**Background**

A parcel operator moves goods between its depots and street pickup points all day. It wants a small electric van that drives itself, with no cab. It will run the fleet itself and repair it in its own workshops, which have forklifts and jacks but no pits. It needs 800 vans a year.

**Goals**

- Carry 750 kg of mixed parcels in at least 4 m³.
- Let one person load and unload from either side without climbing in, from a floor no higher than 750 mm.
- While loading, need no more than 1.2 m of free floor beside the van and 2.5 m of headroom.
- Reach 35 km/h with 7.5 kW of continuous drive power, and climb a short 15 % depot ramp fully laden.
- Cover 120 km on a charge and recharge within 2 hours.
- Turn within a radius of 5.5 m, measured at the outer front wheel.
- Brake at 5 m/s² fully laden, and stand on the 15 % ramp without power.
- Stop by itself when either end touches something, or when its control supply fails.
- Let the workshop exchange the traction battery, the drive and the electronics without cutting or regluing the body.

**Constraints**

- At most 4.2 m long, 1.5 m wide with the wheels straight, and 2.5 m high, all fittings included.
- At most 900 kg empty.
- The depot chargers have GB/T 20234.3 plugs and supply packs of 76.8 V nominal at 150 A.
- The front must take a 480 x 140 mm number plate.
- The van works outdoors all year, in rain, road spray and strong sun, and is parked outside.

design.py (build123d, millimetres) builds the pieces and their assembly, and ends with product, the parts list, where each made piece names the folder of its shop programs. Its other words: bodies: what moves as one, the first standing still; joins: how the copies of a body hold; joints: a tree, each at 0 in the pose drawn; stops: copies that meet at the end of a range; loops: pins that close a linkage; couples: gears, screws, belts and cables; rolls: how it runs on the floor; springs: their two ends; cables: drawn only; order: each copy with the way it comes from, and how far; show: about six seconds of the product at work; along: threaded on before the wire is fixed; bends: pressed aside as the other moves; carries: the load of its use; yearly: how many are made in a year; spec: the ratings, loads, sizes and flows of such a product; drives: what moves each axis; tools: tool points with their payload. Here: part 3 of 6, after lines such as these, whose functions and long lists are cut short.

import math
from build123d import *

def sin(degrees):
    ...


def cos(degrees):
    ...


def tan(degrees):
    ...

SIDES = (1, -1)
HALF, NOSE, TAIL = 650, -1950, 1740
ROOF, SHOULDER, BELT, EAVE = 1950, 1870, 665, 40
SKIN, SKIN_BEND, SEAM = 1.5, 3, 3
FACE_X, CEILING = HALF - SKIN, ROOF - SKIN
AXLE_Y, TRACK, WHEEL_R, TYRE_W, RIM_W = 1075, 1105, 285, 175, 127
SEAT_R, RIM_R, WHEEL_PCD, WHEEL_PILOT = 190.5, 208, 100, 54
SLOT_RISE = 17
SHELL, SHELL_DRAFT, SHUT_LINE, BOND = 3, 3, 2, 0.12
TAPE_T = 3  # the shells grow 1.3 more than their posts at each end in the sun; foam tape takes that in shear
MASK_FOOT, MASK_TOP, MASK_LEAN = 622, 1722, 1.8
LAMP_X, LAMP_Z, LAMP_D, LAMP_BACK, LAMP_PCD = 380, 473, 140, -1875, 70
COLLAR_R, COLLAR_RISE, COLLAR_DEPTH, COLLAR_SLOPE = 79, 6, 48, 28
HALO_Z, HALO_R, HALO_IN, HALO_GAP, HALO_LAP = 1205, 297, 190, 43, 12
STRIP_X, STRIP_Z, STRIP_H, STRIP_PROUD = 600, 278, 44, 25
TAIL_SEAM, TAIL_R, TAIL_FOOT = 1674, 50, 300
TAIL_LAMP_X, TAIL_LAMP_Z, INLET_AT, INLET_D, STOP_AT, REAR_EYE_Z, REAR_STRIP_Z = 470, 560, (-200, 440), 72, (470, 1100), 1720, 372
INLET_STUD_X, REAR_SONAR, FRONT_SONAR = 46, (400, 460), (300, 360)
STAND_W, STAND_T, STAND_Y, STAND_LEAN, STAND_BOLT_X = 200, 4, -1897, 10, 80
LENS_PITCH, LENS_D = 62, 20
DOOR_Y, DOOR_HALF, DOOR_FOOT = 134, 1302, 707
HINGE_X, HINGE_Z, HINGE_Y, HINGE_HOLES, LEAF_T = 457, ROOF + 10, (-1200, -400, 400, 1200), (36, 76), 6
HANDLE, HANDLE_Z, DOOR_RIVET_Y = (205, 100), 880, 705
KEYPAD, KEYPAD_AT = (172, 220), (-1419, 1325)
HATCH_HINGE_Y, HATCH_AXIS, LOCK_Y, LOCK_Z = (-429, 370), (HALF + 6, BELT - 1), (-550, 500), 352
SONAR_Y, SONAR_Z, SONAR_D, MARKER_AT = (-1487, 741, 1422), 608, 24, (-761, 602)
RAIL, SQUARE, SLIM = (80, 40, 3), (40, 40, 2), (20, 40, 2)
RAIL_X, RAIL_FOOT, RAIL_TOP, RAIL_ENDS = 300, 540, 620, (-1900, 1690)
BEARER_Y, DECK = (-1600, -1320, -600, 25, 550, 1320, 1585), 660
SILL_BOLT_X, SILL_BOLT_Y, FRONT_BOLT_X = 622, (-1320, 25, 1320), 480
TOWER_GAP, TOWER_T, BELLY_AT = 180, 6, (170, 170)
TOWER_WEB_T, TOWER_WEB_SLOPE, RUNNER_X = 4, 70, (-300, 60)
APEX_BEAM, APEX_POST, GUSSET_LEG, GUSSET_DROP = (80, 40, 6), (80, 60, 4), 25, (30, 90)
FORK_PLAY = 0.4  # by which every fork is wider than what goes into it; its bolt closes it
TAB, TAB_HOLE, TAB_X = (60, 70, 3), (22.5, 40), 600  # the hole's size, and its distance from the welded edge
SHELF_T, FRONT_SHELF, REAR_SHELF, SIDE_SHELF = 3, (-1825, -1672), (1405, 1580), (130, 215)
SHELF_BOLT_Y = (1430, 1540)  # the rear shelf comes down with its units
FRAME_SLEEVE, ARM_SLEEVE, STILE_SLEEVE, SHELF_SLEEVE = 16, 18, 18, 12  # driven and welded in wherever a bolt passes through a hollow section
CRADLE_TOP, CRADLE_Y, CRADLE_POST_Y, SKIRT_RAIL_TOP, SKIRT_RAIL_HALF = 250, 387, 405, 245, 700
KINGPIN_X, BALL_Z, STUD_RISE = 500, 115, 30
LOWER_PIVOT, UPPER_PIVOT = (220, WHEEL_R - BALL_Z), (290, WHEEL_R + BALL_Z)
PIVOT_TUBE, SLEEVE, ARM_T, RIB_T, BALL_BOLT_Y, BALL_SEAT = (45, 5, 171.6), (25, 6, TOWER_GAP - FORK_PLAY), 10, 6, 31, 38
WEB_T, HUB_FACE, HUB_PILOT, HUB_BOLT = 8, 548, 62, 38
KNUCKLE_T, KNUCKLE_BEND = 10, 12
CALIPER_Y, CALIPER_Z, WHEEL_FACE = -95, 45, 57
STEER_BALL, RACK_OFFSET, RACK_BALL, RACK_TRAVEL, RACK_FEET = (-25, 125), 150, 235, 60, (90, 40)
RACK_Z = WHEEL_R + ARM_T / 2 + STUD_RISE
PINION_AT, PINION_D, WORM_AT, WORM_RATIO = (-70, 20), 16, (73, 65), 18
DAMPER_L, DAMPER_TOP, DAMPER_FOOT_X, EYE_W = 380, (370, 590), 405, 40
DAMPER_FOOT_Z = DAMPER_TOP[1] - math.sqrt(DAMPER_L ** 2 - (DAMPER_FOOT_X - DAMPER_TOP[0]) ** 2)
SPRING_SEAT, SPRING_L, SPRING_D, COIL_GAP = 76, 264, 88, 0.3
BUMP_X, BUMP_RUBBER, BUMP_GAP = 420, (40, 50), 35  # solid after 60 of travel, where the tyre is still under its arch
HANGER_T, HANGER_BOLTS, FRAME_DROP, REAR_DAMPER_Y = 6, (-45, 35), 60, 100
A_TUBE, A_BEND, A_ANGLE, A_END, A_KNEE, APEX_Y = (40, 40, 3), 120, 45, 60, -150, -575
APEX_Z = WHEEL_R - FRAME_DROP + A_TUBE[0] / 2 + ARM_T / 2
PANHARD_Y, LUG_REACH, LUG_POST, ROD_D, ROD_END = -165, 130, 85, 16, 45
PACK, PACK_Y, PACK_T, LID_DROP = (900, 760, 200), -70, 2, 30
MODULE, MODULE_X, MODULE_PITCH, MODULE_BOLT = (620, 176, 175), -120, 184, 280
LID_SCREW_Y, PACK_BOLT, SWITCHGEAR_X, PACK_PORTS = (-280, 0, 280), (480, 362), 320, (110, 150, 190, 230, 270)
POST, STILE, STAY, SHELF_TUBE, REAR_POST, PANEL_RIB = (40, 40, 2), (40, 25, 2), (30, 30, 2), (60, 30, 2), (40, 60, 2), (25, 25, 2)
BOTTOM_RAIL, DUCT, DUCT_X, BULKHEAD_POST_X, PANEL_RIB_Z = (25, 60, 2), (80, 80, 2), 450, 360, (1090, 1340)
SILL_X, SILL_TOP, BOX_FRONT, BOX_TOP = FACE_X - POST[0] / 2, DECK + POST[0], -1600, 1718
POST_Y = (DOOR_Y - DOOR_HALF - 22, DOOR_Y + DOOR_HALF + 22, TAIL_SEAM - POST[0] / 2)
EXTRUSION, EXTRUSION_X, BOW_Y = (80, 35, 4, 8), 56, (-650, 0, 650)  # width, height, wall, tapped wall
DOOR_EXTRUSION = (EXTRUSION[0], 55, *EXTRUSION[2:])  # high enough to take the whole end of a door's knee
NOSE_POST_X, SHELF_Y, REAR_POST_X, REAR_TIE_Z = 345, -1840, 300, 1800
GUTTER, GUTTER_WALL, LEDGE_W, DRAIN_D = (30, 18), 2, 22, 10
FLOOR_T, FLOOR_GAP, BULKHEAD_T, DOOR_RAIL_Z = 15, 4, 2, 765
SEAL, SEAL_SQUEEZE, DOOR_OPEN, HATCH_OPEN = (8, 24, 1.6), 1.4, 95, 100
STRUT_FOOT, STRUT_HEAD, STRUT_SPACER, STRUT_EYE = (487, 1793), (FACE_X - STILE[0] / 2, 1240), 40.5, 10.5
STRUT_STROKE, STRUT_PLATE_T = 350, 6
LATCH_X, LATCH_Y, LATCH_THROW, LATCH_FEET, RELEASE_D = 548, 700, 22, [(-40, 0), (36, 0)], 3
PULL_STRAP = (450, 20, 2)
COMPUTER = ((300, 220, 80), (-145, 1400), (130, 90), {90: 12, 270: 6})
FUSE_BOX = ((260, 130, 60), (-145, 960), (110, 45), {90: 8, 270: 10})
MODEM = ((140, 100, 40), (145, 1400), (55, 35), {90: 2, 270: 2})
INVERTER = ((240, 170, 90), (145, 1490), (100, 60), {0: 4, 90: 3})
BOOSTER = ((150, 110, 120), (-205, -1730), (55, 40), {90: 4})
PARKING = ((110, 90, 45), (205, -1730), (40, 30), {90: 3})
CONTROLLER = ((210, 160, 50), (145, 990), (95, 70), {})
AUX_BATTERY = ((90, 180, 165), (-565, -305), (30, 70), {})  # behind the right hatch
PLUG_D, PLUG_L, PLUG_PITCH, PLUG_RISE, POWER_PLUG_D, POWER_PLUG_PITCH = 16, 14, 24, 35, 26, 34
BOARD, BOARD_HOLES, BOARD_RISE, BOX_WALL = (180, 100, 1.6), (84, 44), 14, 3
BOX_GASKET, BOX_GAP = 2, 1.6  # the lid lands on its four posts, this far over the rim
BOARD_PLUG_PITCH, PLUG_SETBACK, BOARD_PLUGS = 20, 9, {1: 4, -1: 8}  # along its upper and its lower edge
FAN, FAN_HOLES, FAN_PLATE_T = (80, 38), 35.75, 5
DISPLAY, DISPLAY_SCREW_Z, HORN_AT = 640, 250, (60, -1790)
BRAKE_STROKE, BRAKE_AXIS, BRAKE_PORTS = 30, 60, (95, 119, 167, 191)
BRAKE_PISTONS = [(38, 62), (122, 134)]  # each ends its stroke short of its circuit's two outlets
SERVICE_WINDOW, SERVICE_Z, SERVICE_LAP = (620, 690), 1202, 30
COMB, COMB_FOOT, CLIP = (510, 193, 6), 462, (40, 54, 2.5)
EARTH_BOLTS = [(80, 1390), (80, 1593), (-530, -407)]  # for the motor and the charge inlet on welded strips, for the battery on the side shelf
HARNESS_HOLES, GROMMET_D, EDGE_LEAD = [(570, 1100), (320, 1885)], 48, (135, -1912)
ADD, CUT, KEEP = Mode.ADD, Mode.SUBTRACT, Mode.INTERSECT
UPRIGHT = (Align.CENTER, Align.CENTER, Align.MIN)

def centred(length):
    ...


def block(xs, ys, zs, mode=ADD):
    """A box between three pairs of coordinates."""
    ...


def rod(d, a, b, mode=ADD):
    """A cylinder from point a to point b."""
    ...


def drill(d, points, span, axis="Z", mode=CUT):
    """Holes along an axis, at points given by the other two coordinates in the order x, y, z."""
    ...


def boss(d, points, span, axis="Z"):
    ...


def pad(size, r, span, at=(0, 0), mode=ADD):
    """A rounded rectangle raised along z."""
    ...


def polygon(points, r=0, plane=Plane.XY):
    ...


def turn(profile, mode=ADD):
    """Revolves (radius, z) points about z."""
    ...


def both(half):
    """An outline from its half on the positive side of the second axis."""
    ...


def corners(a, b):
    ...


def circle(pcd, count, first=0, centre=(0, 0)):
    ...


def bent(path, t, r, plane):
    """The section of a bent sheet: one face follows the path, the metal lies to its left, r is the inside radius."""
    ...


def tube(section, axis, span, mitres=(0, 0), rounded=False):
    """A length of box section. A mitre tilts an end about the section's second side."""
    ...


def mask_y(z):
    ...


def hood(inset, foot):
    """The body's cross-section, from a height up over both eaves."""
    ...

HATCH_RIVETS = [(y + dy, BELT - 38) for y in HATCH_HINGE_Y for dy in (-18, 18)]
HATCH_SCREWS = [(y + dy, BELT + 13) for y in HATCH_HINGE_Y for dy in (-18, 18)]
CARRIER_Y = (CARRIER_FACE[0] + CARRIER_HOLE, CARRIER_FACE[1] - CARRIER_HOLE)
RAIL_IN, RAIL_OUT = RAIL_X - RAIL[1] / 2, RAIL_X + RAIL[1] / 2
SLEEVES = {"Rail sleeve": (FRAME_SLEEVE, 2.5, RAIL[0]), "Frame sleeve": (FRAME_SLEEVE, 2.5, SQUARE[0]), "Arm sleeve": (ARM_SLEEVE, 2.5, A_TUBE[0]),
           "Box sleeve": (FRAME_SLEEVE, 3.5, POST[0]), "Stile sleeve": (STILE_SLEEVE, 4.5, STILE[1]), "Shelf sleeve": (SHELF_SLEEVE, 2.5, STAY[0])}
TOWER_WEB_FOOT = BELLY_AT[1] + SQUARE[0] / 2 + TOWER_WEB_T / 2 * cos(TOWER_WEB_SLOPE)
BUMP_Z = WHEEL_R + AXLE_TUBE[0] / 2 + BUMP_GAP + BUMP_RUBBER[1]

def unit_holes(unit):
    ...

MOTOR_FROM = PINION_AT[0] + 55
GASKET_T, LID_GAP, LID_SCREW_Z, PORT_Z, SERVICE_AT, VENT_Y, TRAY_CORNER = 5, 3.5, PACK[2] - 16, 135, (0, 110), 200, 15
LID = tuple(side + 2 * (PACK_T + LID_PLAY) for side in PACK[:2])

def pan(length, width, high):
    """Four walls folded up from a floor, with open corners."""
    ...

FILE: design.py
def make_battery_lid():
    with BuildPart() as lid:
        pan(*LID, LID_DROP)
        drill(5.5, [(y, PACK[2] + LID_GAP + PACK_T - LID_SCREW_Z) for y in LID_SCREW_Y], centred(LID[0]), "X")
    return lid.part


GASKET = [(PACK[0] - 1, PACK[1] - 0.5), (PACK[0] - 30, PACK[1] - 30)]


def make_lid_gasket():
    with BuildPart() as gasket:
        for size, mode in zip(GASKET, (ADD, CUT)):
            pad(size, 4, (0, GASKET_T), mode=mode)
    return gasket.part


def make_battery_lug():
    reach = PACK_BOLT[0] - PACK[0] / 2
    with BuildPart() as lug:
        extrude(bent([(0, 60), (0, 0), (reach + 20, 0)], 4, 4, Plane.XZ), 15, both=True)
        drill(11, [(reach, 0)], (0, 4))
    return lug.part


def make_cell_module():
    length, width, high = MODULE
    with BuildPart() as module:
        block(centred(length), centred(width), (0, high))
        with Locations(*((48 * (k - 5), 0, high) for k in range(11))):
            Box(2, width, 12, mode=CUT)
        for s in SIDES:
            block((-288, 288), (s * 45, s * 70), (high - 6, high + 3))
        drill(6, [(s * MODULE_BOLT, 0) for s in SIDES], (0, 16))
    return module.part


def make_switchgear():
    with BuildPart() as box:
        pad((200, 560), 10, (0, 70))
        boss(66, [(-40, y) for y in (-180, -90, 60)], (70, 135))
        block((20, 90), (-200, 90), (70, 110))
        drill(6, [(0, s * 250) for s in SIDES], (0, 16))
    return box.part


def make_service_plug():
    with BuildPart() as plug:
        turn([(0, -18), (20, -18), (20, 0), (40, 0), (40, 22), (34, 30), (0, 30)])
        block((-32, 32), (-7, 7), (30, 48))
    return plug.part


# ---------------------------------------------------------------- Cargo box: MIG-welded aluminium tube under the skins


def eave_joints(depth):
    """Where the centre lines of a post, its knee and a roof member of this depth meet. The knee lies 1 under the skin, clear of the bends."""
    level = sin(EAVE) * HALF + cos(EAVE) * SHOULDER - SKIN - 1 - depth / 2
    x, z = FACE_X - depth / 2, CEILING - depth / 2
    return Vector(x, 0, (level - sin(EAVE) * x) / cos(EAVE)), Vector((level - cos(EAVE) * z) / sin(EAVE), 0, z)


POST_HEAD, HEADER_END = eave_joints(POST[0])
STILE_HEAD = eave_joints(STILE[0])[0]
POST_MITRE, ROOF_MITRE = 45 - EAVE / 2, EAVE / 2
ROOF_RAIL_X, DOOR_RAIL_X = HINGE_X - EXTRUSION_X, HINGE_X + EXTRUSION_X
FRAME_IN = SILL_X - POST[0] / 2


def make_alloy_tube(section, axis, span, mitres=(0, 0)):
    with BuildPart() as member:
        tube(section, axis, span, mitres)
    return member.part


def sill(s):
    with BuildPart() as member:
        tube(POST, "Y", (BOX_FRONT - POST[0] / 2, TAIL_SEAM))
        drill(FRAME_SLEEVE, [(s * (SILL_BOLT_X - SILL_X), y) for y in SILL_BOLT_Y], centred(POST[0]))
        drill(DRAIN_D, [(0, y) for y in POST_Y[:2]], centred(POST[0]))
        drill(3.3, [(y, z - DECK - POST[0] / 2) for y, z in HATCH_SCREWS], (s * (POST[0] / 2 - POST[2]), s * POST[0] / 2), "X")
    return member.part


def make_left_sill():
    return sill(1)


def make_right_sill():
    return sill(-1)


def make_cross_tube():
    with BuildPart() as member:
        tube(POST, "X", centred(2 * FRAME_IN))
        drill(FRAME_SLEEVE, [(s * FRONT_BOLT_X, 0) for s in SIDES], centred(POST[0]))
    return member.part


def make_post():
    return make_alloy_tube(POST, "Z", (SILL_TOP, POST_HEAD.Z), (0, POST_MITRE))


def make_strut_plate():
    """A gusset in the corner of a door post, its knee and its header; a gas spring hangs from it."""
    half, (x, z) = POST[0] / 2, STRUT_FOOT
    with BuildPart() as plate:
        with BuildSketch(Plane.XZ):
            Polygon((x - 67, CEILING - POST[0]), (x - 24, z - 5), (x - 5, z - 22), (FRAME_IN, z - 90), (FRAME_IN, POST_HEAD.Z - half * tan(POST_MITRE)), (HEADER_END.X - half * tan(ROOF_MITRE), CEILING - POST[0]), align=None)
            with Locations(STRUT_FOOT):
                Circle(4.25, mode=CUT)
        extrude(amount=STRUT_PLATE_T / 2, both=True)
    return plate.part


def make_knee():
    return make_alloy_tube(POST, "Z", (0, (HEADER_END - POST_HEAD).length), (-POST_MITRE, ROOF_MITRE))


def make_header():
    """The gutters drain into it, and on down the knees and posts and through the sills."""
    level = CEILING - EXTRUSION[1] + GUTTER_WALL + DRAIN_D / 2 - HEADER_END.Z
    with BuildPart() as header:
        tube(POST, "Z", centred(2 * HEADER_END.X), (-ROOF_MITRE, ROOF_MITRE))
        drill(DRAIN_D, [(level, s * HINGE_X) for s in SIDES], (POST[0] / 2 - POST[2], POST[0] / 2), "Y")
    return header.part


def make_front_post():
    return make_alloy_tube(POST, "Z", (SILL_TOP, BOX_TOP))


def make_bulkhead_post():
    """Two of them back the bulkhead against a load that slides forward."""
    return make_alloy_tube(POST, "Z", (SILL_TOP, BOX_TOP - POST[0]))


def make_panel_rib():
    return make_alloy_tube(PANEL_RIB, "X", centred(SERVICE_WINDOW[0] + 2 * SERVICE_LAP))


def make_air_duct():
    """The fan on it draws the warm air from the top of the nose and blows it out under the van; fresh air rises behind the bumper."""
    return make_alloy_tube(DUCT, "Z", (DECK, BOX_TOP))


def make_fan_plate():
    with BuildPart() as plate:
        block(centred(DUCT[0] + 8), centred(DUCT[1] + 8), (0, FAN_PLATE_T))
        drill(DUCT[0] - 6, [(0, 0)], (0, FAN_PLATE_T))
        drill(4, corners(FAN_HOLES, FAN_HOLES), (0, FAN_PLATE_T))
    return plate.part


def hinge_section(w, h, wall, top):
    """Outline and hollow. The thick top wall is tapped for the hinges."""
    return [(-w / 2, -h), (w / 2, -h), (w / 2, 0), (-w / 2, 0)], [(wall - w / 2, wall - h), (w / 2 - wall, wall - h), (w / 2 - wall, -top), (wall - w / 2, -top)]


HINGE_SECTION, DOOR_SECTION, DOOR_RAIL_HALF = hinge_section(*EXTRUSION), hinge_section(*DOOR_EXTRUSION), HINGE_Y[-1] + 35


def roof_rail_section():
    """On the door's side the rail has a ledge that backs the seal, and under it a gutter."""
    (inboard, (side, foot), *top), hollow = HINGE_SECTION
    lip, brim, floor, ledge = side + GUTTER[0], foot + GUTTER[1], foot + GUTTER_WALL, SEAL_SQUEEZE - SEAL[0]
    gutter = [(lip, foot), (lip, brim), (lip - GUTTER_WALL, brim), (lip - GUTTER_WALL, floor), (side, floor)]
    return [inboard, *gutter, (side, ledge - GUTTER_WALL), (side + LEDGE_W, ledge - GUTTER_WALL), (side + LEDGE_W, ledge), (side, ledge), *top], hollow


def hinge_extrusion(rings, half):
    with BuildSketch(Plane.XZ) as section:
        for ring, mode in zip(rings, (ADD, CUT)):
            Polygon(*ring, align=None, mode=mode)
    extrude(section.sketch, half, both=True)
    drill(6, [(dx - EXTRUSION_X, y) for y in HINGE_Y for dx in HINGE_HOLES], (-EXTRUSION[3], 0))


def make_roof_rail():
    with BuildPart() as rail:
        hinge_extrusion(roof_rail_section(), DOOR_HALF + 2)
    return rail.part


def make_door_top_rail():
    with BuildPart() as rail:
        hinge_extrusion(DOOR_SECTION, DOOR_RAIL_HALF)
    return rail.part


def make_roof_bow():
    return make_alloy_tube(STAY, "X", centred(2 * ROOF_RAIL_X - EXTRUSION[0]))


def make_rear_post():
    return make_alloy_tube(REAR_POST, "Z", (DECK + 10, REAR_TIE_Z + POST[0] / 2))


def nose_post_y(z):
    """The back of the posts that carry the mask."""
    return mask_y(z) + (SHELL + TAPE_T + STAY[0]) / cos(MASK_LEAN)


LOWER_STAY_Z, UPPER_STAY_Z = DECK + POST[0] / 2, BOX_TOP - STAY[0] / 2
NOSE_POST_FOOT = LOWER_STAY_Z - STAY[0] / 2 - 4

def make_nose_post():
    with BuildPart() as post:  # drawn on the mask's plane, about the middle of the display
        tube(STAY, "Y", (NOSE_POST_FOOT - HALO_Z, BOX_TOP - HALO_Z))
        drill(3.3, [(0, s * DISPLAY_SCREW_Z) for s in SIDES], (-STAY[0] / 2, STAY[2] - STAY[0] / 2))
    return post.part


def make_stay(z):
    return make_alloy_tube(STAY, "Y", (nose_post_y(z), BOX_FRONT - POST[0] / 2), (MASK_LEAN, 0))


def make_lower_stay():
    return make_stay(LOWER_STAY_Z)


def make_upper_stay():
    return make_stay(UPPER_STAY_Z)


def make_sensor_shelf():
    with BuildPart() as shelf:
        tube(SHELF_TUBE, "X", centred(2 * NOSE_POST_X - STAY[0]))
        drill(SHELF_SLEEVE, [(s * STAND_BOLT_X, 0) for s in SIDES], centred(STAY[0]))
    return shelf.part


FLOOR_L = (TAIL_SEAM - POST[0] - BOX_FRONT - POST[0] / 2) / 2
FLOOR_PANEL = (2 * (FRAME_IN - FLOOR_GAP), FLOOR_L - FLOOR_GAP - 0.5)
BULKHEAD_Y = BOX_FRONT + POST[0] / 2
FLOOR_Y = [BULKHEAD_Y + FLOOR_L + t * (FLOOR_PANEL[1] + 1) / 2 for t in (-1, 1)]


def floor_panel(k):
    y = DOOR_Y + (2 * k - 1) * LATCH_Y - FLOOR_Y[k]
    with BuildPart() as panel:
        pad(FLOOR_PANEL, 5, (0, FLOOR_T))
        drill(6.6, [(s * (LATCH_X + x), y) for s in SIDES for x, _ in LATCH_FEET], (0, FLOOR_T))
        drill(RELEASE_D + 1, [(s * LATCH_X, y) for s in SIDES], (0, FLOOR_T))
    return panel.part


def make_floor_panel():
    return floor_panel(0)


def make_rear_floor_panel():
    return floor_panel(1)


GROMMETS = [(s * x, z) for s in SIDES for x, z in HARNESS_HOLES]
SERVICE_SCREWS = [(s * (SERVICE_WINDOW[0] + SERVICE_LAP) / 2, SERVICE_Z + k * SERVICE_WINDOW[1] / 2) for s in SIDES for k in (-1, 0, 1)]


def make_bulkhead():
    top = CEILING - BOND - SHELL
    with BuildPart() as bulkhead:
        extrude(bent([(BULKHEAD_Y + 40, top), (BULKHEAD_Y, top), (BULKHEAD_Y, SILL_TOP)], BULKHEAD_T, 3, Plane.YZ), 500, both=True)
        wall = [(FRAME_IN - 2, DECK + FLOOR_T + 1), (FRAME_IN - 2, SILL_TOP + 1), (636, SILL_TOP + 1), (636, SHOULDER - 15), (545, top - 12)]
        extrude(polygon([*wall, *((-x, z) for x, z in reversed(wall))], plane=Plane.XZ.offset(-BULKHEAD_Y)), -BULKHEAD_T)
        with BuildSketch(Plane.XZ.offset(-BULKHEAD_Y)):
            with Locations((0, SERVICE_Z)):
                RectangleRounded(*SERVICE_WINDOW, 15)
        extrude(amount=-BULKHEAD_T, mode=CUT)
        through = (BULKHEAD_Y, BULKHEAD_Y + BULKHEAD_T)
        drill(6.4, SERVICE_SCREWS, through, "Y")
        drill(GROMMET_D, GROMMETS, through, "Y")
    return bulkhead.part


def make_service_panel():
    """It carries the electronics, and unscrews from the cargo room."""
    through = (-BULKHEAD_T, 0)
    with BuildPart() as panel:
        pad([side + 2 * SERVICE_LAP for side in SERVICE_WINDOW], 15, through, (0, SERVICE_Z))
        drill(6.6, [at for unit in (COMPUTER, FUSE_BOX, MODEM, CONTROLLER) for at in unit_holes(unit)], through)
        drill(5.5, SERVICE_SCREWS, through)
    return panel.part


def make_grommet():
    r = GROMMET_D / 2
    with BuildPart() as grommet:
        turn([(r - 4, -BULKHEAD_T - 2), (r + 2, -BULKHEAD_T - 2), (r + 3, -BULKHEAD_T), (r, -BULKHEAD_T), (r, 0), (r + 3, 0), (r + 2, 2), (r - 4, 2)])
    return grommet.part


# The middle line of the seals round a door's end: foot, shoulder, ridge, roof rail
SEAL_PATH = [Vector(x, 0, z) for x, z in hood(SKIN + SEAL[0] / 2 - SEAL_SQUEEZE, SILL_TOP)[:3]]
SEAL_PATH.append(Vector(ROOF_RAIL_X + EXTRUSION[0] / 2, 0, SEAL_PATH[2].Z))
POST_SEAL_L, KNEE_SEAL_L, HEADER_SEAL_L = ((b - a).length for a, b in zip(SEAL_PATH, SEAL_PATH[1:]))
# Length and mitres
SEALS = {"Post seal": (POST_SEAL_L, (0, POST_MITRE)), "Knee seal": (KNEE_SEAL_L, (-POST_MITRE, ROOF_MITRE)), "Header seal": (HEADER_SEAL_L, (-ROOF_MITRE, 0)), "Long seal": (2 * (DOOR_HALF + 2 - SEAL[1]), (0, 0))}
# The same profile runs round the last hoop, inside the tail cap's rim
TAIL_SEAL_T, TAIL_SEAL_HALF, TAIL_SQUEEZE = 4, HALF - SHELL - 4, 0.8  # the rim's draft presses the seal's rear edge
TAIL_PATH = [Vector(x, TAIL_SEAM + SEAL[1] / 2, z) for x, z in hood(SHELL + SEAL[1] * tan(SHELL_DRAFT) - TAIL_SQUEEZE + SEAL[0] / 2, BELT + TAIL_SEAL_T)[:4]]
TAIL_SEALS = {"Tail post seal": (0, POST_MITRE), "Tail knee seal": (-POST_MITRE, ROOF_MITRE), "Tail header seal": (-ROOF_MITRE, ROOF_MITRE)}
SEALS |= {name: ((b - a).length, mitres) for (name, mitres), a, b in zip(TAIL_SEALS.items(), TAIL_PATH, TAIL_PATH[1:])}


def make_seal(name):
    length, mitres = SEALS[name]
    with BuildPart() as seal:  # hollow EPDM, bonded by one edge
        tube(SEAL, "Z", (0, length), mitres, rounded=True)
    return seal.part


TAIL_SEAL_HOLES = {4: [(STOP_AT[0], TAIL_SEAM + 10)], 3: [(s * 560, TAIL_SEAM + 13) for s in SIDES]}


def make_tail_seal():
    """It shuts the cargo room off from the road, between the last cross tube and the tail cap."""
    with BuildPart() as seal:
        with BuildSketch() as outline:
            Polygon(*((s * TAIL_SEAL_HALF, y) for s, y in ((-1, TAIL_SEAM), (1, TAIL_SEAM), (1, TAIL - SHELL), (-1, TAIL - SHELL))), align=None)
            fillet(outline.vertices().group_by(Axis.Y)[-1], TAIL_R)
        extrude(amount=TAIL_SEAL_T)
        for d, points in TAIL_SEAL_HOLES.items():
            drill(d, points, (0, TAIL_SEAL_T))
    return seal.part


# Door frame, about the door's middle

STILE_FOOT, DOOR_KNEE_L = DOOR_RAIL_Z + BOTTOM_RAIL[0] / 2, (STILE_HEAD.X - DOOR_RAIL_X - EXTRUSION[0] / 2) / cos(EAVE)


def make_door_stile():
    with BuildPart() as stile:
        tube(STILE, "Z", (STILE_FOOT, STILE_HEAD.Z), (0, POST_MITRE))
        drill(STILE_SLEEVE, [(0, STRUT_HEAD[1])], centred(STILE[0]), "Y")
    return stile.part


def make_door_knee():
    return make_alloy_tube(STILE, "Z", (0, DOOR_KNEE_L), (-POST_MITRE, EAVE))


def make_door_bottom_rail():
    with BuildPart() as rail:
        tube(BOTTOM_RAIL, "Y", centred(2 * DOOR_RAIL_HALF))
        drill(4.2, [(s * DOOR_RIVET_Y, 0) for s in SIDES], (BOTTOM_RAIL[1] / 2 - BOTTOM_RAIL[2], BOTTOM_RAIL[1] / 2), "X")
    return rail.part


def make_striker():
    with BuildPart() as striker:
        with BuildSketch():
            Polygon(*both([(-20, 12), (-10, 22), (FACE_X - BOTTOM_RAIL[1] - LATCH_X, 35)]), align=None)
            with Locations((1.7, 0)):
                RectangleRounded(16, 24, 6, mode=CUT)  # the bolt bears on the inboard edge only
        extrude(amount=4)
    return striker.part


def make_strut_bush():
    with BuildPart() as bush:
        turn(STRUT_BUSH)
    return bush.part


STRUT_BUSH = [(4.25, 0), (9, 0), (9, STRUT_SPACER), (5.45, STRUT_SPACER), (5.45, STRUT_SPACER + STRUT_EYE - 0.3), (5.15, STRUT_SPACER + STRUT_EYE), (4.25, STRUT_SPACER + STRUT_EYE)]


def strut_length(angle):
    x, z = STRUT_HEAD[0] - HINGE_X, STRUT_HEAD[1] - HINGE_Z
    return math.dist(STRUT_FOOT, (HINGE_X + x * cos(angle) - z * sin(angle), HINGE_Z + x * sin(angle) + z * cos(angle)))


def strut_eye():
    boss(20, [(0, 0)], centred(STRUT_EYE - 0.4), "Y")
    drill(11, [(0, 0)], centred(STRUT_EYE), "Y")


def make_strut_tube():
    """The piston meets the rod's guide when the door is wide open."""
    guide = 60 + STRUT_STROKE
    with BuildPart() as strut:
        turn([(0, 8), (4.5, 8), (4.5, 22), (11, 26), (11, guide + 60), (5.05, guide + 60), (5.05, guide), (9.55, guide), (9.55, 32), (0, 32)])
        strut_eye()
    return strut.part


def make_strut_rod():
    piston = 38 + STRUT_STROKE - strut_length(DOOR_OPEN)
    with BuildPart() as strut:
        turn([(0, piston), (9.5, piston), (9.5, piston + 22), (5, piston + 22), (5, -20), (4.5, -20), (4.5, -8), (0, -8)])
        strut_eye()
    return strut.part


def make_pull_strap():
    """About its loose eyelet. From the open door it hangs down to about 1750."""
    length, width, t = PULL_STRAP
    with BuildPart() as strap:
        block(centred(width), centred(t), (100 - length, -8))
        for inset, mode in ((0, ADD), (t, CUT)):
            with BuildSketch(Plane.YZ) as hand_loop:
                with Locations((0, 51 - length)):
                    SlotOverall(102 - 2 * inset, 50 - 2 * inset, rotation=90)
            extrude(hand_loop.sketch, width / 2, both=True, mode=mode)
        boss(22, [(0, 0)], centred(6), "Y")
        drill(12.6, [(0, 0)], centred(6), "Y")
    return strap.part


# ---------------------------------------------------------------- Fittings; z stands out of the panel


def make_strap_leaf(moving):
    """Stainless strap hinge, about its pin; the leaf lies toward +x."""
    foot = ROOF - HINGE_Z
    with BuildPart() as leaf:
        extrude(polygon(both([(9.5, 20), (30, 20), (94, 9)]), 3, Plane.XY.offset(foot)), LEAF_T)
        for span in [(-9.9, 9.9)] if moving else [(-20, -10), (10, 20)]:
            boss(16, [(0, 0)], span, "Y")
            extrude(polygon([(0, -7), (12, foot), (24, foot), (24, foot + LEAF_T), (4, 6)], plane=Plane.XZ.offset(-span[1])), span[1] - span[0])
        drill(8.1 if moving else 8, [(0, 0)], centred(44), "Y", CUT if moving else ADD)
        drill(6.6, [(x, 0) for x in HINGE_HOLES], (foot, 0))
    return leaf.part


def make_hatch_leaf(moving):
    """Black butt hinge, about its pin: x stands out of the panel, the long leaf hangs down."""
    back = HALF - HATCH_AXIS[0]
    with BuildPart() as leaf:
        block((back, back + 3), centred(58), (-52, -6.2) if moving else (6.2, 21))
        for span in [(-11.9, 11.9)] if moving else [(-29, -12), (12, 29)]:
            boss(11, [(0, 0)], span, "Y")
            block((back + 1, 0), span, (-8, 0) if moving else (0, 8))
        if moving:
            with Locations(Rot(0, HATCH_OPEN, 0)):
                block((back + 3, 0), (-11.9, 11.9), (0, 10))  # meets the fixed leaf when the hatch is open
        drill(5.1 if moving else 5, [(0, 0)], centred(58), "Y", CUT if moving else ADD)
        drill(4.2 if moving else 4.5, [(y - HATCH_HINGE_Y[0], z - HATCH_AXIS[1]) for y, z in (HATCH_RIVETS if moving else HATCH_SCREWS)[:2]], (back, back + 3), "X")
    return leaf.part


LOCK_DEPTH = SKIN + SLIM[0] + 0.5


def make_lock_body():
    """Quarter-turn lock: the spindle's lug runs between the two ends of a quadrant."""
    with BuildPart() as lock:
        pad((28, 95), 8, (0, 6))
        boss(20, [(0, 0)], (1 - LOCK_DEPTH, 0))
        drill(12.1, [(0, 0)], (-LOCK_DEPTH, 6))
        drill(16.1, [(0, 0)], (1, 6))
        block((-1, 11.5), (-1, 11.5), (1, 4), CUT)
    return lock.part


def make_lock_spindle():
    with BuildPart() as spindle:
        turn([(0, -LOCK_DEPTH), (6, -LOCK_DEPTH), (6, 1.05), (8, 1.05), (8, 6), (0, 6)])
        block((0, 11), centred(2), (1.05, 3.95))
        block(centred(8), centred(8), (-LOCK_DEPTH - 2.8, -LOCK_DEPTH))
        block(centred(1.5), centred(8), (3, 6), CUT)
        drill(5, [(0, 0)], (-LOCK_DEPTH - 3, 10 - LOCK_DEPTH))
    return spindle.part


def make_lock_cam():
    with BuildPart() as cam:
        pad((62, 20), 9, (0, 3), (21, 0))
        block(centred(8.2), centred(8.2), (0, 3), CUT)
    return cam.part


def studs(points, length=12):
    boss(5, points, (-length, 0))


def make_door_handle():
    with BuildPart() as handle:
        pad(HANDLE, 14, (0, 4))
        pad((HANDLE[0] - 42, HANDLE[1] - 22), 10, (-24, 0))
        pad((HANDLE[0] - 47, HANDLE[1] - 27), 8, (-21, 4), mode=CUT)
        block(centred(HANDLE[0] - 45), (6, 38), (0, 3))
        studs([(s * (HANDLE[0] / 2 - 10), 0) for s in SIDES])
    return handle.part


def make_keypad():
    with BuildPart() as keypad:
        pad(KEYPAD, 26, (0, 5))
        pad((KEYPAD[0] - 41, KEYPAD[1] - 41), 15, (-26, 0))
        pad((KEYPAD[0] - 30, 140), 14, (2, 5), (0, 26), CUT)
        pad((KEYPAD[0] - 56, 34), 8, (-12, 5), (0, -70), CUT)
        with GridLocations(40, 32, 3, 4) as keys:
            places = [key.position for key in keys.local_locations]
        for key in places:
            pad((30, 22), 5, (2, 4), (key.X, key.Y + 26))
        studs([(0, s * (KEYPAD[1] / 2 - 10)) for s in SIDES])
    return keypad.part


def make_sonar():
    with BuildPart() as sonar:
        turn([(0, -26), (SONAR_D / 2, -26), (SONAR_D / 2, 0), (30, 0), (27, 4), (14, 9), (11, 9), (11, 7), (0, 7)])
    return sonar.part


def make_marker():
    with BuildPart() as marker:
        pad((96, 34), 12, (0, 6))
        chamfer(marker.faces().sort_by(Axis.Z)[-1].edges(), 2)
    return marker.part


def make_camera():
    """Its threaded barrel passes through the panel from behind; z = 0 is the panel's back."""
    with BuildPart() as camera:
        pad((30, 30), 4, (-24, 0))
        turn([(0, 0), (LENS_D / 2, 0), (LENS_D / 2, 11), (7.5, 11), (7, 10), (4, 11.5), (0, 12)])
    return camera.part


def make_lens_ring():
    with BuildPart() as ring:
        turn([(LENS_D / 2, 0), (16, 0), (16, 3), (13, 6), (LENS_D / 2, 6)])
    return ring.part


def make_corner_camera():
    with BuildPart() as camera:
        extrude(polygon([(-62, 0), (15, 0), (92, 3), (98, 14), (84, 30), (10, 22)], 0, Plane.XZ), 27, both=True)
        fillet(camera.edges().filter_by(lambda e: e.center().Z > 1), 4)
        rod(20, (89, 0, 20.5), (96, 0, 26.6), CUT)
        studs([(-35, s * 15) for s in SIDES])
    return camera.part


def make_headlamp():
    depth = LAMP_BACK - NOSE + COLLAR_RISE
    with BuildPart() as lamp:  # about the middle of its back
        turn([(0, 0), (48, 0), (LAMP_D / 2, 30), (LAMP_D / 2, depth - 1), (LAMP_D / 2 - 7, depth - 1), (LAMP_D / 2 - 7, depth - 6), (52, depth - 12), (36, depth - 26), (31, depth - 26), (31, depth - 10), (27, depth - 10), (27, depth - 22), (0, depth - 22)])
        drill(5, circle(LAMP_PCD, 3, 90), (0, 12))
    return lamp.part


def make_headlamp_lens():
    depth = LAMP_BACK - NOSE + COLLAR_RISE
    with BuildPart() as lens:
        with BuildSketch(Plane.XZ):
            with BuildLine():
                Polyline((0, depth), (0, depth - 22), (27, depth - 22), (27, depth - 12))
                RadiusArc((27, depth - 12), (0, depth), -36.4)
            make_face()
        revolve(axis=Axis.Z)
    return lens.part


def make_tail_lamp():
    with BuildPart() as lamp:
        pad((190, 70), 30, (0, 10))
        chamfer(lamp.faces().sort_by(Axis.Z)[-1].edges(), 4)
        studs([(s * 70, 0) for s in SIDES], 14)
    return lamp.part


def make_rear_strip():
    with BuildPart() as strip:
        pad((2 * STRIP_X - 20, 36), 16, (0, STRIP_PROUD))
        fillet(strip.faces().sort_by(Axis.Z)[-1].edges(), 12)
    return strip.part


def make_stop_button():
    with BuildPart() as button:
        turn([(0, -40), (11, -40), (11, 0), (15, 0), (15, 5), (9, 5), (9, 12), (20, 12), (20, 17), (12, 21), (0, 22)])
    return button.part


def make_charge_inlet():
    with BuildPart() as inlet:  # GB/T 20234.3
        pad((112, 90), 12, (0, 5))
        boss(70, [(0, 0)], (-60, 10))
        studs([(s * INLET_STUD_X, 0) for s in SIDES], 16)
    return inlet.part


LATCH_HIGH = DOOR_RAIL_Z - DECK - FLOOR_T - 8
BUFFER_AT = (FACE_X - BOTTOM_RAIL[1] - LATCH_X - 20, 50, DOOR_RAIL_Z - DECK - FLOOR_T)


def make_door_buffer():
    with BuildPart() as buffer:
        turn([(0, -10), (3, -10), (3, 0), (10, 0), (10, 19), (9, 20), (0, 20)])
    return buffer.part


def make_latch_body():
    """About the bolt, standing on the floor. The slots in its foot set how hard the door bears on its seals."""
    with BuildPart() as latch:
        block((-22, 18), centred(64), (0, LATCH_HIGH))
        block((-54, 50), centred(64), (0, 4))
        block((-34, -22), centred(24), (58, 64))  # inside release
        block((0, BUFFER_AT[0]), (32, BUFFER_AT[1] + 10), (30, BUFFER_AT[2] + 10))
        drill(6, [BUFFER_AT[1:]], (0, BUFFER_AT[0]), "X")
        drill(12.1, [(0, 0)], (30, LATCH_HIGH))
        drill(24.1, [(0, 0)], (8, 8 + 24 + LATCH_THROW))
        for foot in LATCH_FEET:
            pad((11.6, 6.6), 3.2, (0, 4), foot, CUT)
    return latch.part


def make_latch_bolt():
    with BuildPart() as bolt:
        turn([(0, 8 + LATCH_THROW), (12, 8 + LATCH_THROW), (12, 32 + LATCH_THROW), (6, 32 + LATCH_THROW), (6, LATCH_HIGH + 17), (4, LATCH_HIGH + 20), (0, LATCH_HIGH + 20)])
    return bolt.part


def make_panel_control(body_d, grip):
    """Its barrel passes through a tab from behind; z = 0 is the tab's back."""
    with BuildPart() as control:
        turn([(0, -40), (body_d / 2, -40), (body_d / 2, 0), (11, 0), (11, 12), (4, 12), (4, 16), (0, 16)])
        pad(grip, 3, (16, 26))
    return control.part


# ---------------------------------------------------------------- Electrical units; each stands on z = 0


def sockets(unit, side):
    """The row of plugs on one side of a unit, z outward."""
    (length, width, high), count = unit[0], unit[3][side]
    reach = (width if side % 180 else length) / 2
    pitch = POWER_PLUG_PITCH if unit is INVERTER else PLUG_PITCH
    return [Rot(0, 0, side) * Pos(reach, pitch * (k - (count - 1) / 2), min(PLUG_RISE, high - 20)) * Rot(0, 90, 0) for k in range(count)]


def plugs(seats, d=PLUG_D):
    """Sockets with their keyed plugs in them."""
    with Locations(*seats):
        Box(d + 2, d + 2, 6, align=UPRIGHT)
        Cylinder(d / 2 - 1, PLUG_L, align=UPRIGHT)
        with Locations((d / 2 - 1, 0, 0)):
            Box(3, 4, PLUG_L - 2, align=UPRIGHT)


def unit_case(unit):
    (length, width, high), _, spread, rows = unit
    pad((length, width), 6, (0, high))
    drill(6, corners(*spread), (0, 14))
    for side in rows:
        plugs(sockets(unit, side), POWER_PLUG_D if unit is INVERTER else PLUG_D)


def make_unit(unit, fins=0):
    length, width, high = unit[0]
    with BuildPart() as box:
        unit_case(unit)
        if fins:
            with Locations((0, 0, high)):
                with GridLocations((length - 30) / fins, 0, fins, 1):
                    Box((length - 30) / fins / 2, width, 30, mode=CUT)
    return box.part


AUX_TERMINALS = [Pos(s * PLUG_PITCH / 2, -AUX_BATTERY[0][1] / 2, 150) * Rot(90, 0, 0) for s in SIDES]
AUX_FEEDS = [Pos(0, k * PLUG_PITCH, AUX_BATTERY[0][2]) for k in (-1, 0, 1)]
PARKING_PLUG = Pos(0, 0, PARKING[0][2])
BOOSTER_PLUGS = [Pos(x, 25, BOOSTER[0][2]) for x in (25, 55)]
BRAKE_OUTLETS = [Pos(x, 18, BRAKE_AXIS) * Rot(-90, 0, 0) for x in BRAKE_PORTS]


def make_auxiliary_battery():
    with BuildPart() as box:
        unit_case(AUX_BATTERY)
        plugs(AUX_TERMINALS + AUX_FEEDS)
    return box.part


def make_parking_controller():
    with BuildPart() as box:
        unit_case(PARKING)
        plugs([PARKING_PLUG])
    return box.part


def fan_frame(side, span):
    pad((side, side), 4, span)
    pipe_r = side / 2 - 2
    turn([(0.4 * pipe_r, span[0]), (pipe_r, span[0]), (pipe_r, span[1]), (0.4 * pipe_r, span[1])], CUT)
    for angle in range(0, 180, 45):
        with Locations(Rot(0, 0, angle) * Pos(0, 0, span[0])):
            Box(side - 2, 3, 3, align=UPRIGHT)


def make_computer():
    high = COMPUTER[0][2]
    with BuildPart() as computer:
        add(make_unit(COMPUTER, 14))
        fan_frame(120, (high, high + 25))
    return computer.part


def make_fan():
    with BuildPart() as fan:
        fan_frame(FAN[0], (0, FAN[1]))
        drill(4.5, corners(FAN_HOLES, FAN_HOLES), (0, FAN[1]))
    return fan.part


def make_brake_actuator():
    high = BOOSTER[0][2]
    with BuildPart() as actuator:
        unit_case(BOOSTER)
        plugs(BOOSTER_PLUGS)
        boss(40, [(0, BRAKE_AXIS)], (0, 225), "X")
        boss(72, [(-30, 0)], (high, high + 70))
        pad((90, 56), 12, (78, 135), (150, 0))
        boss(14, [(x, BRAKE_AXIS) for x in BRAKE_PORTS], (0, 18 + PLUG_L), "Y")
        drill(22.3, [(0, BRAKE_AXIS)], (-20, 170 + BRAKE_STROKE), "X")
        drill(3.3, [(x, BRAKE_AXIS) for x in BRAKE_PORTS], (0, 18 + PLUG_L), "Y")
    return actuator.part


def make_brake_plunger():
    with BuildPart() as plunger:
        for d, span in ((22.2, (-20, 20)), (12, (20, BRAKE_PISTONS[-1][1])), *((22.2, piston) for piston in BRAKE_PISTONS)):
            boss(d, [(0, BRAKE_AXIS)], span, "X")
    return plunger.part


def make_horn():
    with BuildPart() as horn:
        turn([(0, 0), (14, 0), (22, 18), (34, 22), (34, 30), (0, 34)])
        drill(6, [(0, 0)], (0, 14))
    return horn.part


def make_cable_clip():
    width, high, wall = CLIP
    with BuildPart() as clip:  # it hangs below z = 0
        for inset, mode in ((0, ADD), (wall, CUT)):
            with BuildSketch(Plane.XZ) as outline:
                with Locations((0, -high / 2)):
                    RectangleRounded(width - 2 * inset, high - 2 * inset, 6 - inset)
            extrude(outline.sketch, 10, both=True, mode=mode)
    return clip.part


def make_antenna():
    with BuildPart() as antenna:
        turn([(0, 0), (32, 0), (32, 10), (24, 18), (0, 19)])
    return antenna.part


def make_display():
    with BuildPart() as display:  # z = 0 is the back of the nose posts
        pad((DISPLAY, DISPLAY), 8, (-3, 24))
        for x, y in corners(NOSE_POST_X, DISPLAY_SCREW_Z):
            pad((60, 36), 6, (-3, 0), (x - math.copysign(15, x), y))
        drill(4.5, corners(NOSE_POST_X, DISPLAY_SCREW_Z), (-3, 0))
    return display.part


def board_plugs(edge):
    return [BOARD_PLUG_PITCH * (k - (BOARD_PLUGS[edge] - 1) / 2) for k in range(BOARD_PLUGS[edge])]


def make_controller_board():
    peg_y = BOARD[1] / 2 - PLUG_SETBACK + 4.32  # the pegs of Micro-Fit 3.0 sockets
    with BuildPart() as board:
        pad(BOARD[:2], 3, (0, BOARD[2]))
        drill(3.2, corners(*BOARD_HOLES), (0, BOARD[2]))
        drill(3, [(x, s * peg_y) for s in SIDES for x in board_plugs(s)], (0, BOARD[2]))
    return board.part


LEAD_LEVEL = BOARD_RISE + BOARD[2] + 3
ENTRIES = {edge: [(x, LEAD_LEVEL) for x in board_plugs(edge)] for edge in SIDES}


def entry_span(edge):
    return (edge * CONTROLLER[0][1] / 2, edge * (CONTROLLER[0][1] / 2 - 8))


def make_controller_case():
    (length, width, high), posts = CONTROLLER[0], corners(*CONTROLLER[2])
    with BuildPart() as case:
        pad((length, width), 6, (0, high - BOX_GAP))
        pad((length - 2 * BOX_WALL, width - 16), 3, (BOX_WALL, high), mode=CUT)
        boss(16, posts, (0, high))
        drill(6, posts, (0, 14))
        boss(7, corners(*BOARD_HOLES), (BOX_WALL, BOARD_RISE))
        drill(3, corners(*BOARD_HOLES), (BOARD_RISE - 9, BOARD_RISE))
        drill(5, posts, (high - 12, high))
        for edge in SIDES:
            drill(12, ENTRIES[edge], entry_span(edge), "Y")
    return case.part


def make_controller_gasket():
    length, width, _ = CONTROLLER[0]
    with BuildPart() as gasket:
        pad((length, width), 6, (-BOX_GASKET, 0))
        pad((length - 2 * BOX_WALL, width - 16), 3, (-BOX_GASKET, 0), mode=CUT)
        drill(16, corners(*CONTROLLER[2]), (-BOX_GASKET, 0))
    return gasket.part


def make_controller_cover():
    with BuildPart() as cover:
        pad(CONTROLLER[0][:2], 6, (0, BOX_WALL))
        drill(5.5, corners(*CONTROLLER[2]), (0, BOX_WALL))
    return cover.part


# ---------------------------------------------------------------- Where each copy sits, what holds it, and how it goes in

# Through bolts have lock nuts; screws in tapped holes go in with thread locker. Lugs and plates are welded in jigs, with their sleeves and eyes as spacers.
PLACES, BODIES, JOINS = {}, {"chassis": []}, []
JOINTS, LOOPS, STOPS, COUPLES, SPRINGS, DRIVES = [], [], [], [], [], []
FORK = EYE_W + FORK_PLAY
HAND = {1: "left", -1: "right"}
UP, DOWN, FORE, AFT, LEFT, RIGHT = (0, 0, 1), (0, 0, -1), (0, -1, 0), (0, 1, 0), (1, 0, 0), (-1, 0, 0)
HERE, FLIP = Location(), Rot(180, 0, 0)


def place(piece, *places, body="chassis"):
    """Adds copies of a piece to a body, and gives their names."""
    first = len(PLACES.setdefault(piece, []))
    PLACES[piece] += places
    names = [f"{piece}-{first + k + 1}" for k in range(len(places))]
    BODIES.setdefault(body, []).extend(names)
    return names


def at(origin, z, x=None):
    return Plane(origin=origin, z_dir=z, x_dir=x).location


def half_turn(s):
    """What is drawn for the left side, on side s."""
    return Rot(0, 0, 90 - 90 * s)


def xyz(vector):
    return [round(v, 4) for v in Vector(vector)]


def axis_of(location):
    return tuple(xyz(Plane(location).z_dir))


def join(kind, these, those):
    """One to all, or pair by pair."""
    count = max(len(these), len(those))
    JOINS.extend([these[k * len(these) // count], those[k * len(those) // count], kind] for k in range(count))


def put(names, way=None, travel=300, **more):
    if way is None:
        return [{"put": names, **more}]
    return [{"put": names, "path": way, **more} if isinstance(way, list) else {"put": names, "from": xyz(way), "travel": travel, **more}]


def fit(names, travel=40, sense=1, singly=False):
    """Screws, nuts and the like go in along their own axes."""
    ways = {}
    for name in names:
        piece, number = name.rsplit("-", 1)
        way = tuple(sense * v + 0.0 for v in axis_of(PLACES[piece][int(number) - 1]))
        ways.setdefault((way, singly and name), []).append(name)
    return [step for (way, _), these in ways.items() for step in put(these, way, travel)]


def group(name, steps, way=None, travel=300, **more):
    return [{"group": name, "steps": steps}, *put(["@" + name], way, travel, **more)]


def bolted(bolt, nut, heads, grip, body="chassis", travel=130):
    """Through bolts with a lock nut on each."""
    return fit(place(bolt, *heads, body=body), travel) + fit(place(nut, *(h * Pos(0, 0, -grip) * FLIP for h in heads), body=body), 25, singly=True)


def sleeved(kind, members, seats, body="chassis"):
    """Crush sleeves, welded into hollow sections."""
    sleeves = place(kind, *seats, body=body)
    join("weld", members, sleeves)
    return fit(sleeves, SLEEVES[kind][2] + 5)


def joint(name, kind, on, moves, where, axis, **more):
    JOINTS.append({"name": name, "type": kind, "on": on, "moves": moves, "at": xyz(where), "axis": xyz(axis), **more})


def loop(a, b, where, axis=None):
    LOOPS.append({"between": [a, b], "at": xyz(where), **({"axis": xyz(axis)} if axis else {"type": "ball"})})


def stops(name, ends, between):
    STOPS.extend({"joint": name, "at": end, "between": between} for end in ends)


BOX_BOLTS = [(s * x, y) for x, y in [*((SILL_BOLT_X, y) for y in SILL_BOLT_Y), (FRONT_BOLT_X, BOX_FRONT)] for s in SIDES]
BUMP_SEATS = [Pos(s * BUMP_X, AXLE_Y, BUMP_Z) * half_turn(s) for s in SIDES]
RELEASE_SEATS = {s: at((s * TAB_X, BEARER_Y[3], RAIL_TOP - TAB_HOLE[1]), (s, 0, 0), (0, s, 0)) for s in SIDES}
MASTER_SEAT = at((-TAB_X, PACK_Y - CRADLE_Y, CRADLE_TOP + TAB_HOLE[1]), RIGHT, AFT)

def chassis_frame():
    rail_z = (RAIL_FOOT + RAIL_TOP) / 2
    apex_y, panhard_y, damper_y = AXLE_Y + APEX_Y, AXLE_Y + PANHARD_Y, (-AXLE_Y, AXLE_Y + REAR_DAMPER_Y)
    rails = place("Rail", *(Pos(s * RAIL_X, 0, rail_z) for s in SIDES))
    crosses = place("Cross member", *(Pos(0, y, rail_z) * Rot(90, 0, 0) for y in damper_y)) + place("Apex beam", Pos(0, apex_y - LUG_POST, RAIL_FOOT + APEX_BEAM[1] / 2))
    bearers = place("Bearer", *(Pos(0, y, DECK - SQUARE[0] / 2) for y in BEARER_Y))
    towers = place("Tower plate", *(Pos(0, -AXLE_Y + t * (TOWER_GAP + TOWER_T) / 2, 0) for t in SIDES))
    bellies = place("Belly tube", *(Pos(s * BELLY_AT[0], -AXLE_Y, BELLY_AT[1]) for s in SIDES))
    lugs = [place("Damper lug", *(Pos(s * DAMPER_TOP[0], y + t * (FORK + RIB_T) / 2, DAMPER_TOP[1]) * half_turn(s) for y in damper_y for t in SIDES)) for s in SIDES]
    cradle_posts = place("Cradle post", *(Pos(s * RAIL_X, PACK_Y + t * CRADLE_POST_Y, 0) for t in SIDES for s in SIDES))
    cradle_bars = place("Cradle bar", *(Pos(0, PACK_Y + t * CRADLE_Y, CRADLE_TOP - RAIL[1] / 2) * half_turn(t) for t in SIDES))
    side_x = FACE_X - SLIM[0] / 2
    skirt_rails = place("Skirt rail", *(Pos(s * side_x, 0, SKIRT_RAIL_TOP - SLIM[1] / 2) for s in SIDES))
    keepers = [place("Keeper post", *(Pos(s * side_x, BEARER_Y[k], 0) for k in (2, 4))) for s in SIDES]
    skirt_posts = [place("Skirt post", *(Pos(s * side_x, BEARER_Y[k], 0) for k in (0, -1))) for s in SIDES]
    posts = place("Apex post", Pos(0, apex_y - LUG_POST, 0) * Rot(0, 0, 90)) + place("Panhard post", Pos(RAIL_X, panhard_y - LUG_POST, 0) * Rot(0, 0, 90))
    stud_lugs = place("Stud lug", Pos(0, apex_y, APEX_Z + STUD_RISE) * Rot(0, 0, -90), Pos(RAIL_X, panhard_y, RACK_Z + STUD_RISE) * Rot(0, 0, -90))
    front_shelf, strips = place("Front shelf", Pos(0, 0, RAIL_TOP)), place("Earth strip", *(Pos(0, y, RAIL_FOOT - SHELF_T) for _, y in EARTH_BOLTS[:2]))
    steps = put(rails[:1]) + put(crosses, RIGHT) + put(rails[1:], RIGHT) + put(bearers + front_shelf, UP) + put(strips + towers + cradle_posts + posts, DOWN, 500)
    webs = place("Tower web", *(Pos(s * BELLY_AT[0], -AXLE_Y, TOWER_WEB_FOOT) * half_turn(s) * Rot(0, -TOWER_WEB_SLOPE, 0) for s in SIDES))
    runners = place("Cradle runner", *(Pos(x, PACK_Y, CRADLE_TOP - SQUARE[0] / 2) for x in RUNNER_X))
    steps += put(webs, DOWN, 420) + put(bellies + cradle_bars + stud_lugs, DOWN) + put(runners, DOWN)
    for k, s in enumerate(SIDES):
        join("weld", rails[k:k + 1], crosses + bearers + towers + lugs[k] + cradle_posts[k::2] + front_shelf + strips)
        join("weld", towers[k:k + 1], bellies + webs)
        join("weld", cradle_bars[k:k + 1], runners)
        join("weld", skirt_rails[k:k + 1], cradle_bars + keepers[k])
        join("weld", keepers[k] + skirt_posts[k], [bearers[n] for n in (2, 4, 0, -1)])
        steps += put(lugs[k] + skirt_rails[k:k + 1] + skirt_posts[k], (s, 0, 0)) + put(keepers[k], (s, 0, 0))
    join("weld", cradle_bars, cradle_posts)
    join("weld", posts, [crosses[2], rails[0]])
    join("weld", posts, stud_lugs)
    gussets = place("Panhard gusset", *(Pos(RAIL_X, panhard_y - LUG_POST + t * (RAIL[0] + RIB_T) / 2, RAIL_FOOT) for t in SIDES))
    join("weld", gussets, rails[:1])
    join("weld", gussets, posts[1:])
    steps += put(gussets, DOWN, 90)
    bump_posts = place("Bump post", *(Pos(s * (RAIL_OUT + RAIL[0] / 2), AXLE_Y, 0) for s in SIDES))
    bump_plates, tabs = place("Bump plate", *BUMP_SEATS), place("Switch tab", *RELEASE_SEATS.values(), MASTER_SEAT)
    join("weld", bump_posts, rails)
    join("weld", bump_posts, bump_plates)
    join("weld", tabs, [bearers[3], bearers[3], cradle_bars[1]])
    steps += put(bump_posts, DOWN) + put(bump_plates + tabs[:2], DOWN, 60) + put(tabs[2:], UP, 60)
    side_shelf = place("Side shelf", Pos(0, 0, SKIRT_RAIL_TOP))
    join("weld", side_shelf, skirt_rails[1:] + cradle_bars[1:])
    steps += put(side_shelf, UP, 60) + sleeved("Rail sleeve", rails, [Pos(s * RAIL_X, y, rail_z) for s in SIDES for y in (*CARRIER_Y, *SHELF_BOLT_Y)])
    steps += sleeved("Frame sleeve", cradle_bars, [Pos(s * PACK_BOLT[0], PACK_Y + t * PACK_BOLT[1], CRADLE_TOP - RAIL[1] / 2) for t in SIDES for s in SIDES])
    return steps + sleeved("Frame sleeve", [bearers[BEARER_Y.index(y)] for _, y in BOX_BOLTS], [Pos(*p, DECK - SQUARE[0] / 2) for p in BOX_BOLTS])


def coil_over(name, kind, foot, head, across, on):
    """A spring-damper from a body up to the frame. across: the lower bolt's axis."""
    way, tube_body, rod_body = Vector(head) - Vector(foot), f"{name} damper", f"{name} damper rod"
    lower, upper = at(foot, way, Vector(across).cross(way)), at(head, way, Vector(AFT).cross(way))
    tube_copy, rod_copy = place(f"{kind} damper body", lower, body=tube_body), place(f"{kind} damper rod", upper, body=rod_body)
    spring = place(f"{kind} spring", lower * Pos(0, 0, SPRING_SEAT), body=tube_body)
    balls = place(f"{kind} eye ball", at(foot, across), body=on) + place(f"{kind} eye ball", at(head, AFT))
    joint(f"{name} damper eye", "ball", on, tube_body, foot, way.normalized())
    joint(f"{name} damper stroke", "slide", tube_body, rod_body, foot, way.normalized())
    loop(rod_body, "chassis", head)
    SPRINGS.append({"copy": spring[0], "from": [tube_body, xyz((lower * Pos(0, 0, SPRING_SEAT)).position)], "to": [rod_body, xyz((lower * Pos(0, 0, SPRING_SEAT + SPRING_L)).position)]})
    eye_bolt = lambda point, axis, body: bolted("Eye bolt", "Nut M12", [at(point, axis) * Pos(0, 0, FORK / 2 + RIB_T)], FORK + 2 * RIB_T, body, 75)
    return put(tube_copy + rod_copy + spring + balls, -way.normalized(), 600) + eye_bolt(head, AFT, "chassis"), eye_bolt(foot, across, on), tube_copy + rod_copy


def ball_joint(seat, body, stud_body):
    """Screwed under a plate, its stud up through it."""
    copies = place("Ball joint housing", seat, body=body) + place("Ball joint stud", seat, body=stud_body)
    screws = place("Ball joint screw", *(seat * Pos(0, t * BALL_BOLT_Y, ARM_T / 2) for t in SIDES), body=body)
    return put(copies, -Vector(axis_of(seat)), 90) + fit(screws)


def stud_nut(seat, grip, body):
    return fit(place("Nut M12", seat * Pos(0, 0, STUD_RISE + grip), body=body), 22)


def rod_end(seat, body, stud_body):
    """Screwed on a rod along the seat's x, and locked by a thin nut."""
    nut = place("Jam nut", seat * Pos(ROD_END + 30, 0, 0) * Rot(0, 90, 0), body=body)
    copies = place("Rod end housing", seat, body=body) + place("Rod end stud", seat, body=stud_body)
    return fit(nut, 60, -1) + put(copies, -Plane(seat).x_dir, 60)


def hub_seat(s, y):
    return Pos(s * HUB_FACE, y, WHEEL_R) * Rot(0, 90 * s, 0)


def hub_and_brake(s, y, carrier, grip, wheel, caliper):
    hub, out = hub_seat(s, y), (s, 0, 0)
    unit = place("Hub outer ring", hub, body=carrier) + place("Hub spindle", hub, body=wheel)
    screws = lambda points: fit(place("Hub screw", *(hub * Pos(*p, -grip) * FLIP for p in points), body=carrier), 24, singly=True)
    joint(wheel, "hinge", carrier, wheel, hub.position, LEFT)
    return (put(unit, out, 120) + screws(corners(HUB_BOLT, HUB_BOLT)) + put(place("Brake disc", hub, body=wheel), out, 80)
            + put(place(caliper, hub, body=carrier), FORE, 120) + screws([(t * CALIPER_Z, CALIPER_Y) for t in SIDES]))


def road_wheel(s, y, body):
    hub, out = hub_seat(s, y), (s, 0, 0)
    wheel, tyre = place("Wheel", hub, body=body), place("Tyre", hub, body=body)
    cap = place("Wheel cap", hub, body=body)
    ring = place("Wheel ring", at(hub.position, out, (0, math.copysign(cos(SLOT_RISE), y), sin(SLOT_RISE))), body=body)
    join("glue", cap, ring)
    join("snap", cap, wheel)
    bolts = place("Wheel bolt", *(hub * Pos(*p, WHEEL_FACE + 5) for p in circle(WHEEL_PCD, 4)), body=body)
    return put(wheel + tyre, out) + fit(bolts) + group(f"{body} cover", put(cap) + put(ring, out, 50), out, 100)


def swing_to(length):
    """The lower wishbone's angle at which its damper has this length."""
    arm, top = Vector(DAMPER_FOOT_X, DAMPER_FOOT_Z) - Vector(LOWER_PIVOT), Vector(DAMPER_TOP) - Vector(LOWER_PIVOT)
    spread = lambda l: math.degrees(math.acos((arm.length ** 2 + top.length ** 2 - l ** 2) / (2 * arm.length * top.length)))
    return round(spread(DAMPER_L) - spread(length), 2)


def wishbone_group(s, kind, pivot, reach, knuckle):
    body, root = f"{HAND[s]} {kind.lower()} wishbone", Pos(s * pivot[0], -AXLE_Y, pivot[1]) * half_turn(s)
    plate, pivot_tube = place(f"{kind} wishbone", root, body=body), place("Pivot tube", root * Rot(90, 0, 0), body=body)
    ribs = place("Wishbone rib", *(root * Pos(0, t * (FORK + RIB_T) / 2, 0) for t in SIDES), body=body) if kind == "Lower" else []
    bushes = place("Pivot bush", *(root * Rot(90 * t, 0, 0) * Pos(0, 0, PIVOT_TUBE[2] / 2) for t in SIDES), body=body)
    join("weld", plate, pivot_tube + ribs)
    join("press", pivot_tube, bushes)
    seat = root * Pos(reach, 0, 0) * (HERE if ribs else FLIP)
    steps = put(plate) + put(pivot_tube, (-s, 0, 0), 50) + (put(ribs, UP, 80) if ribs else []) + fit(bushes, 70) + put(place("Pivot sleeve", root * Rot(90, 0, 0)), FORE, 200)
    steps = group(body, steps + ball_joint(seat, body, knuckle), DOWN if ribs else (s, 0, 0))
    steps += bolted("Pivot bolt", "Nut M12", [at((s * pivot[0], -AXLE_Y - TOWER_GAP / 2 - TOWER_T, pivot[1]), FORE)], TOWER_GAP + 2 * TOWER_T, travel=220)
    nut = put(place("Nut M12", seat * Pos(0, 0, STUD_RISE + KNUCKLE_T), body=knuckle), [[0, 0, 22 if ribs else -22], [-45 * s, 0, 0], [0, -400, 0]])
    return body, steps, nut, seat.position


def steer_ball(s):
    return Vector(s * (KINGPIN_X + STEER_BALL[0]), STEER_BALL[1] - AXLE_Y, RACK_Z)


GEAR = Pos(0, RACK_OFFSET - AXLE_Y, RACK_Z)
STEERING_MOTOR = GEAR * Pos(MOTOR_FROM, *WORM_AT) * Rot(0, 90, 0)
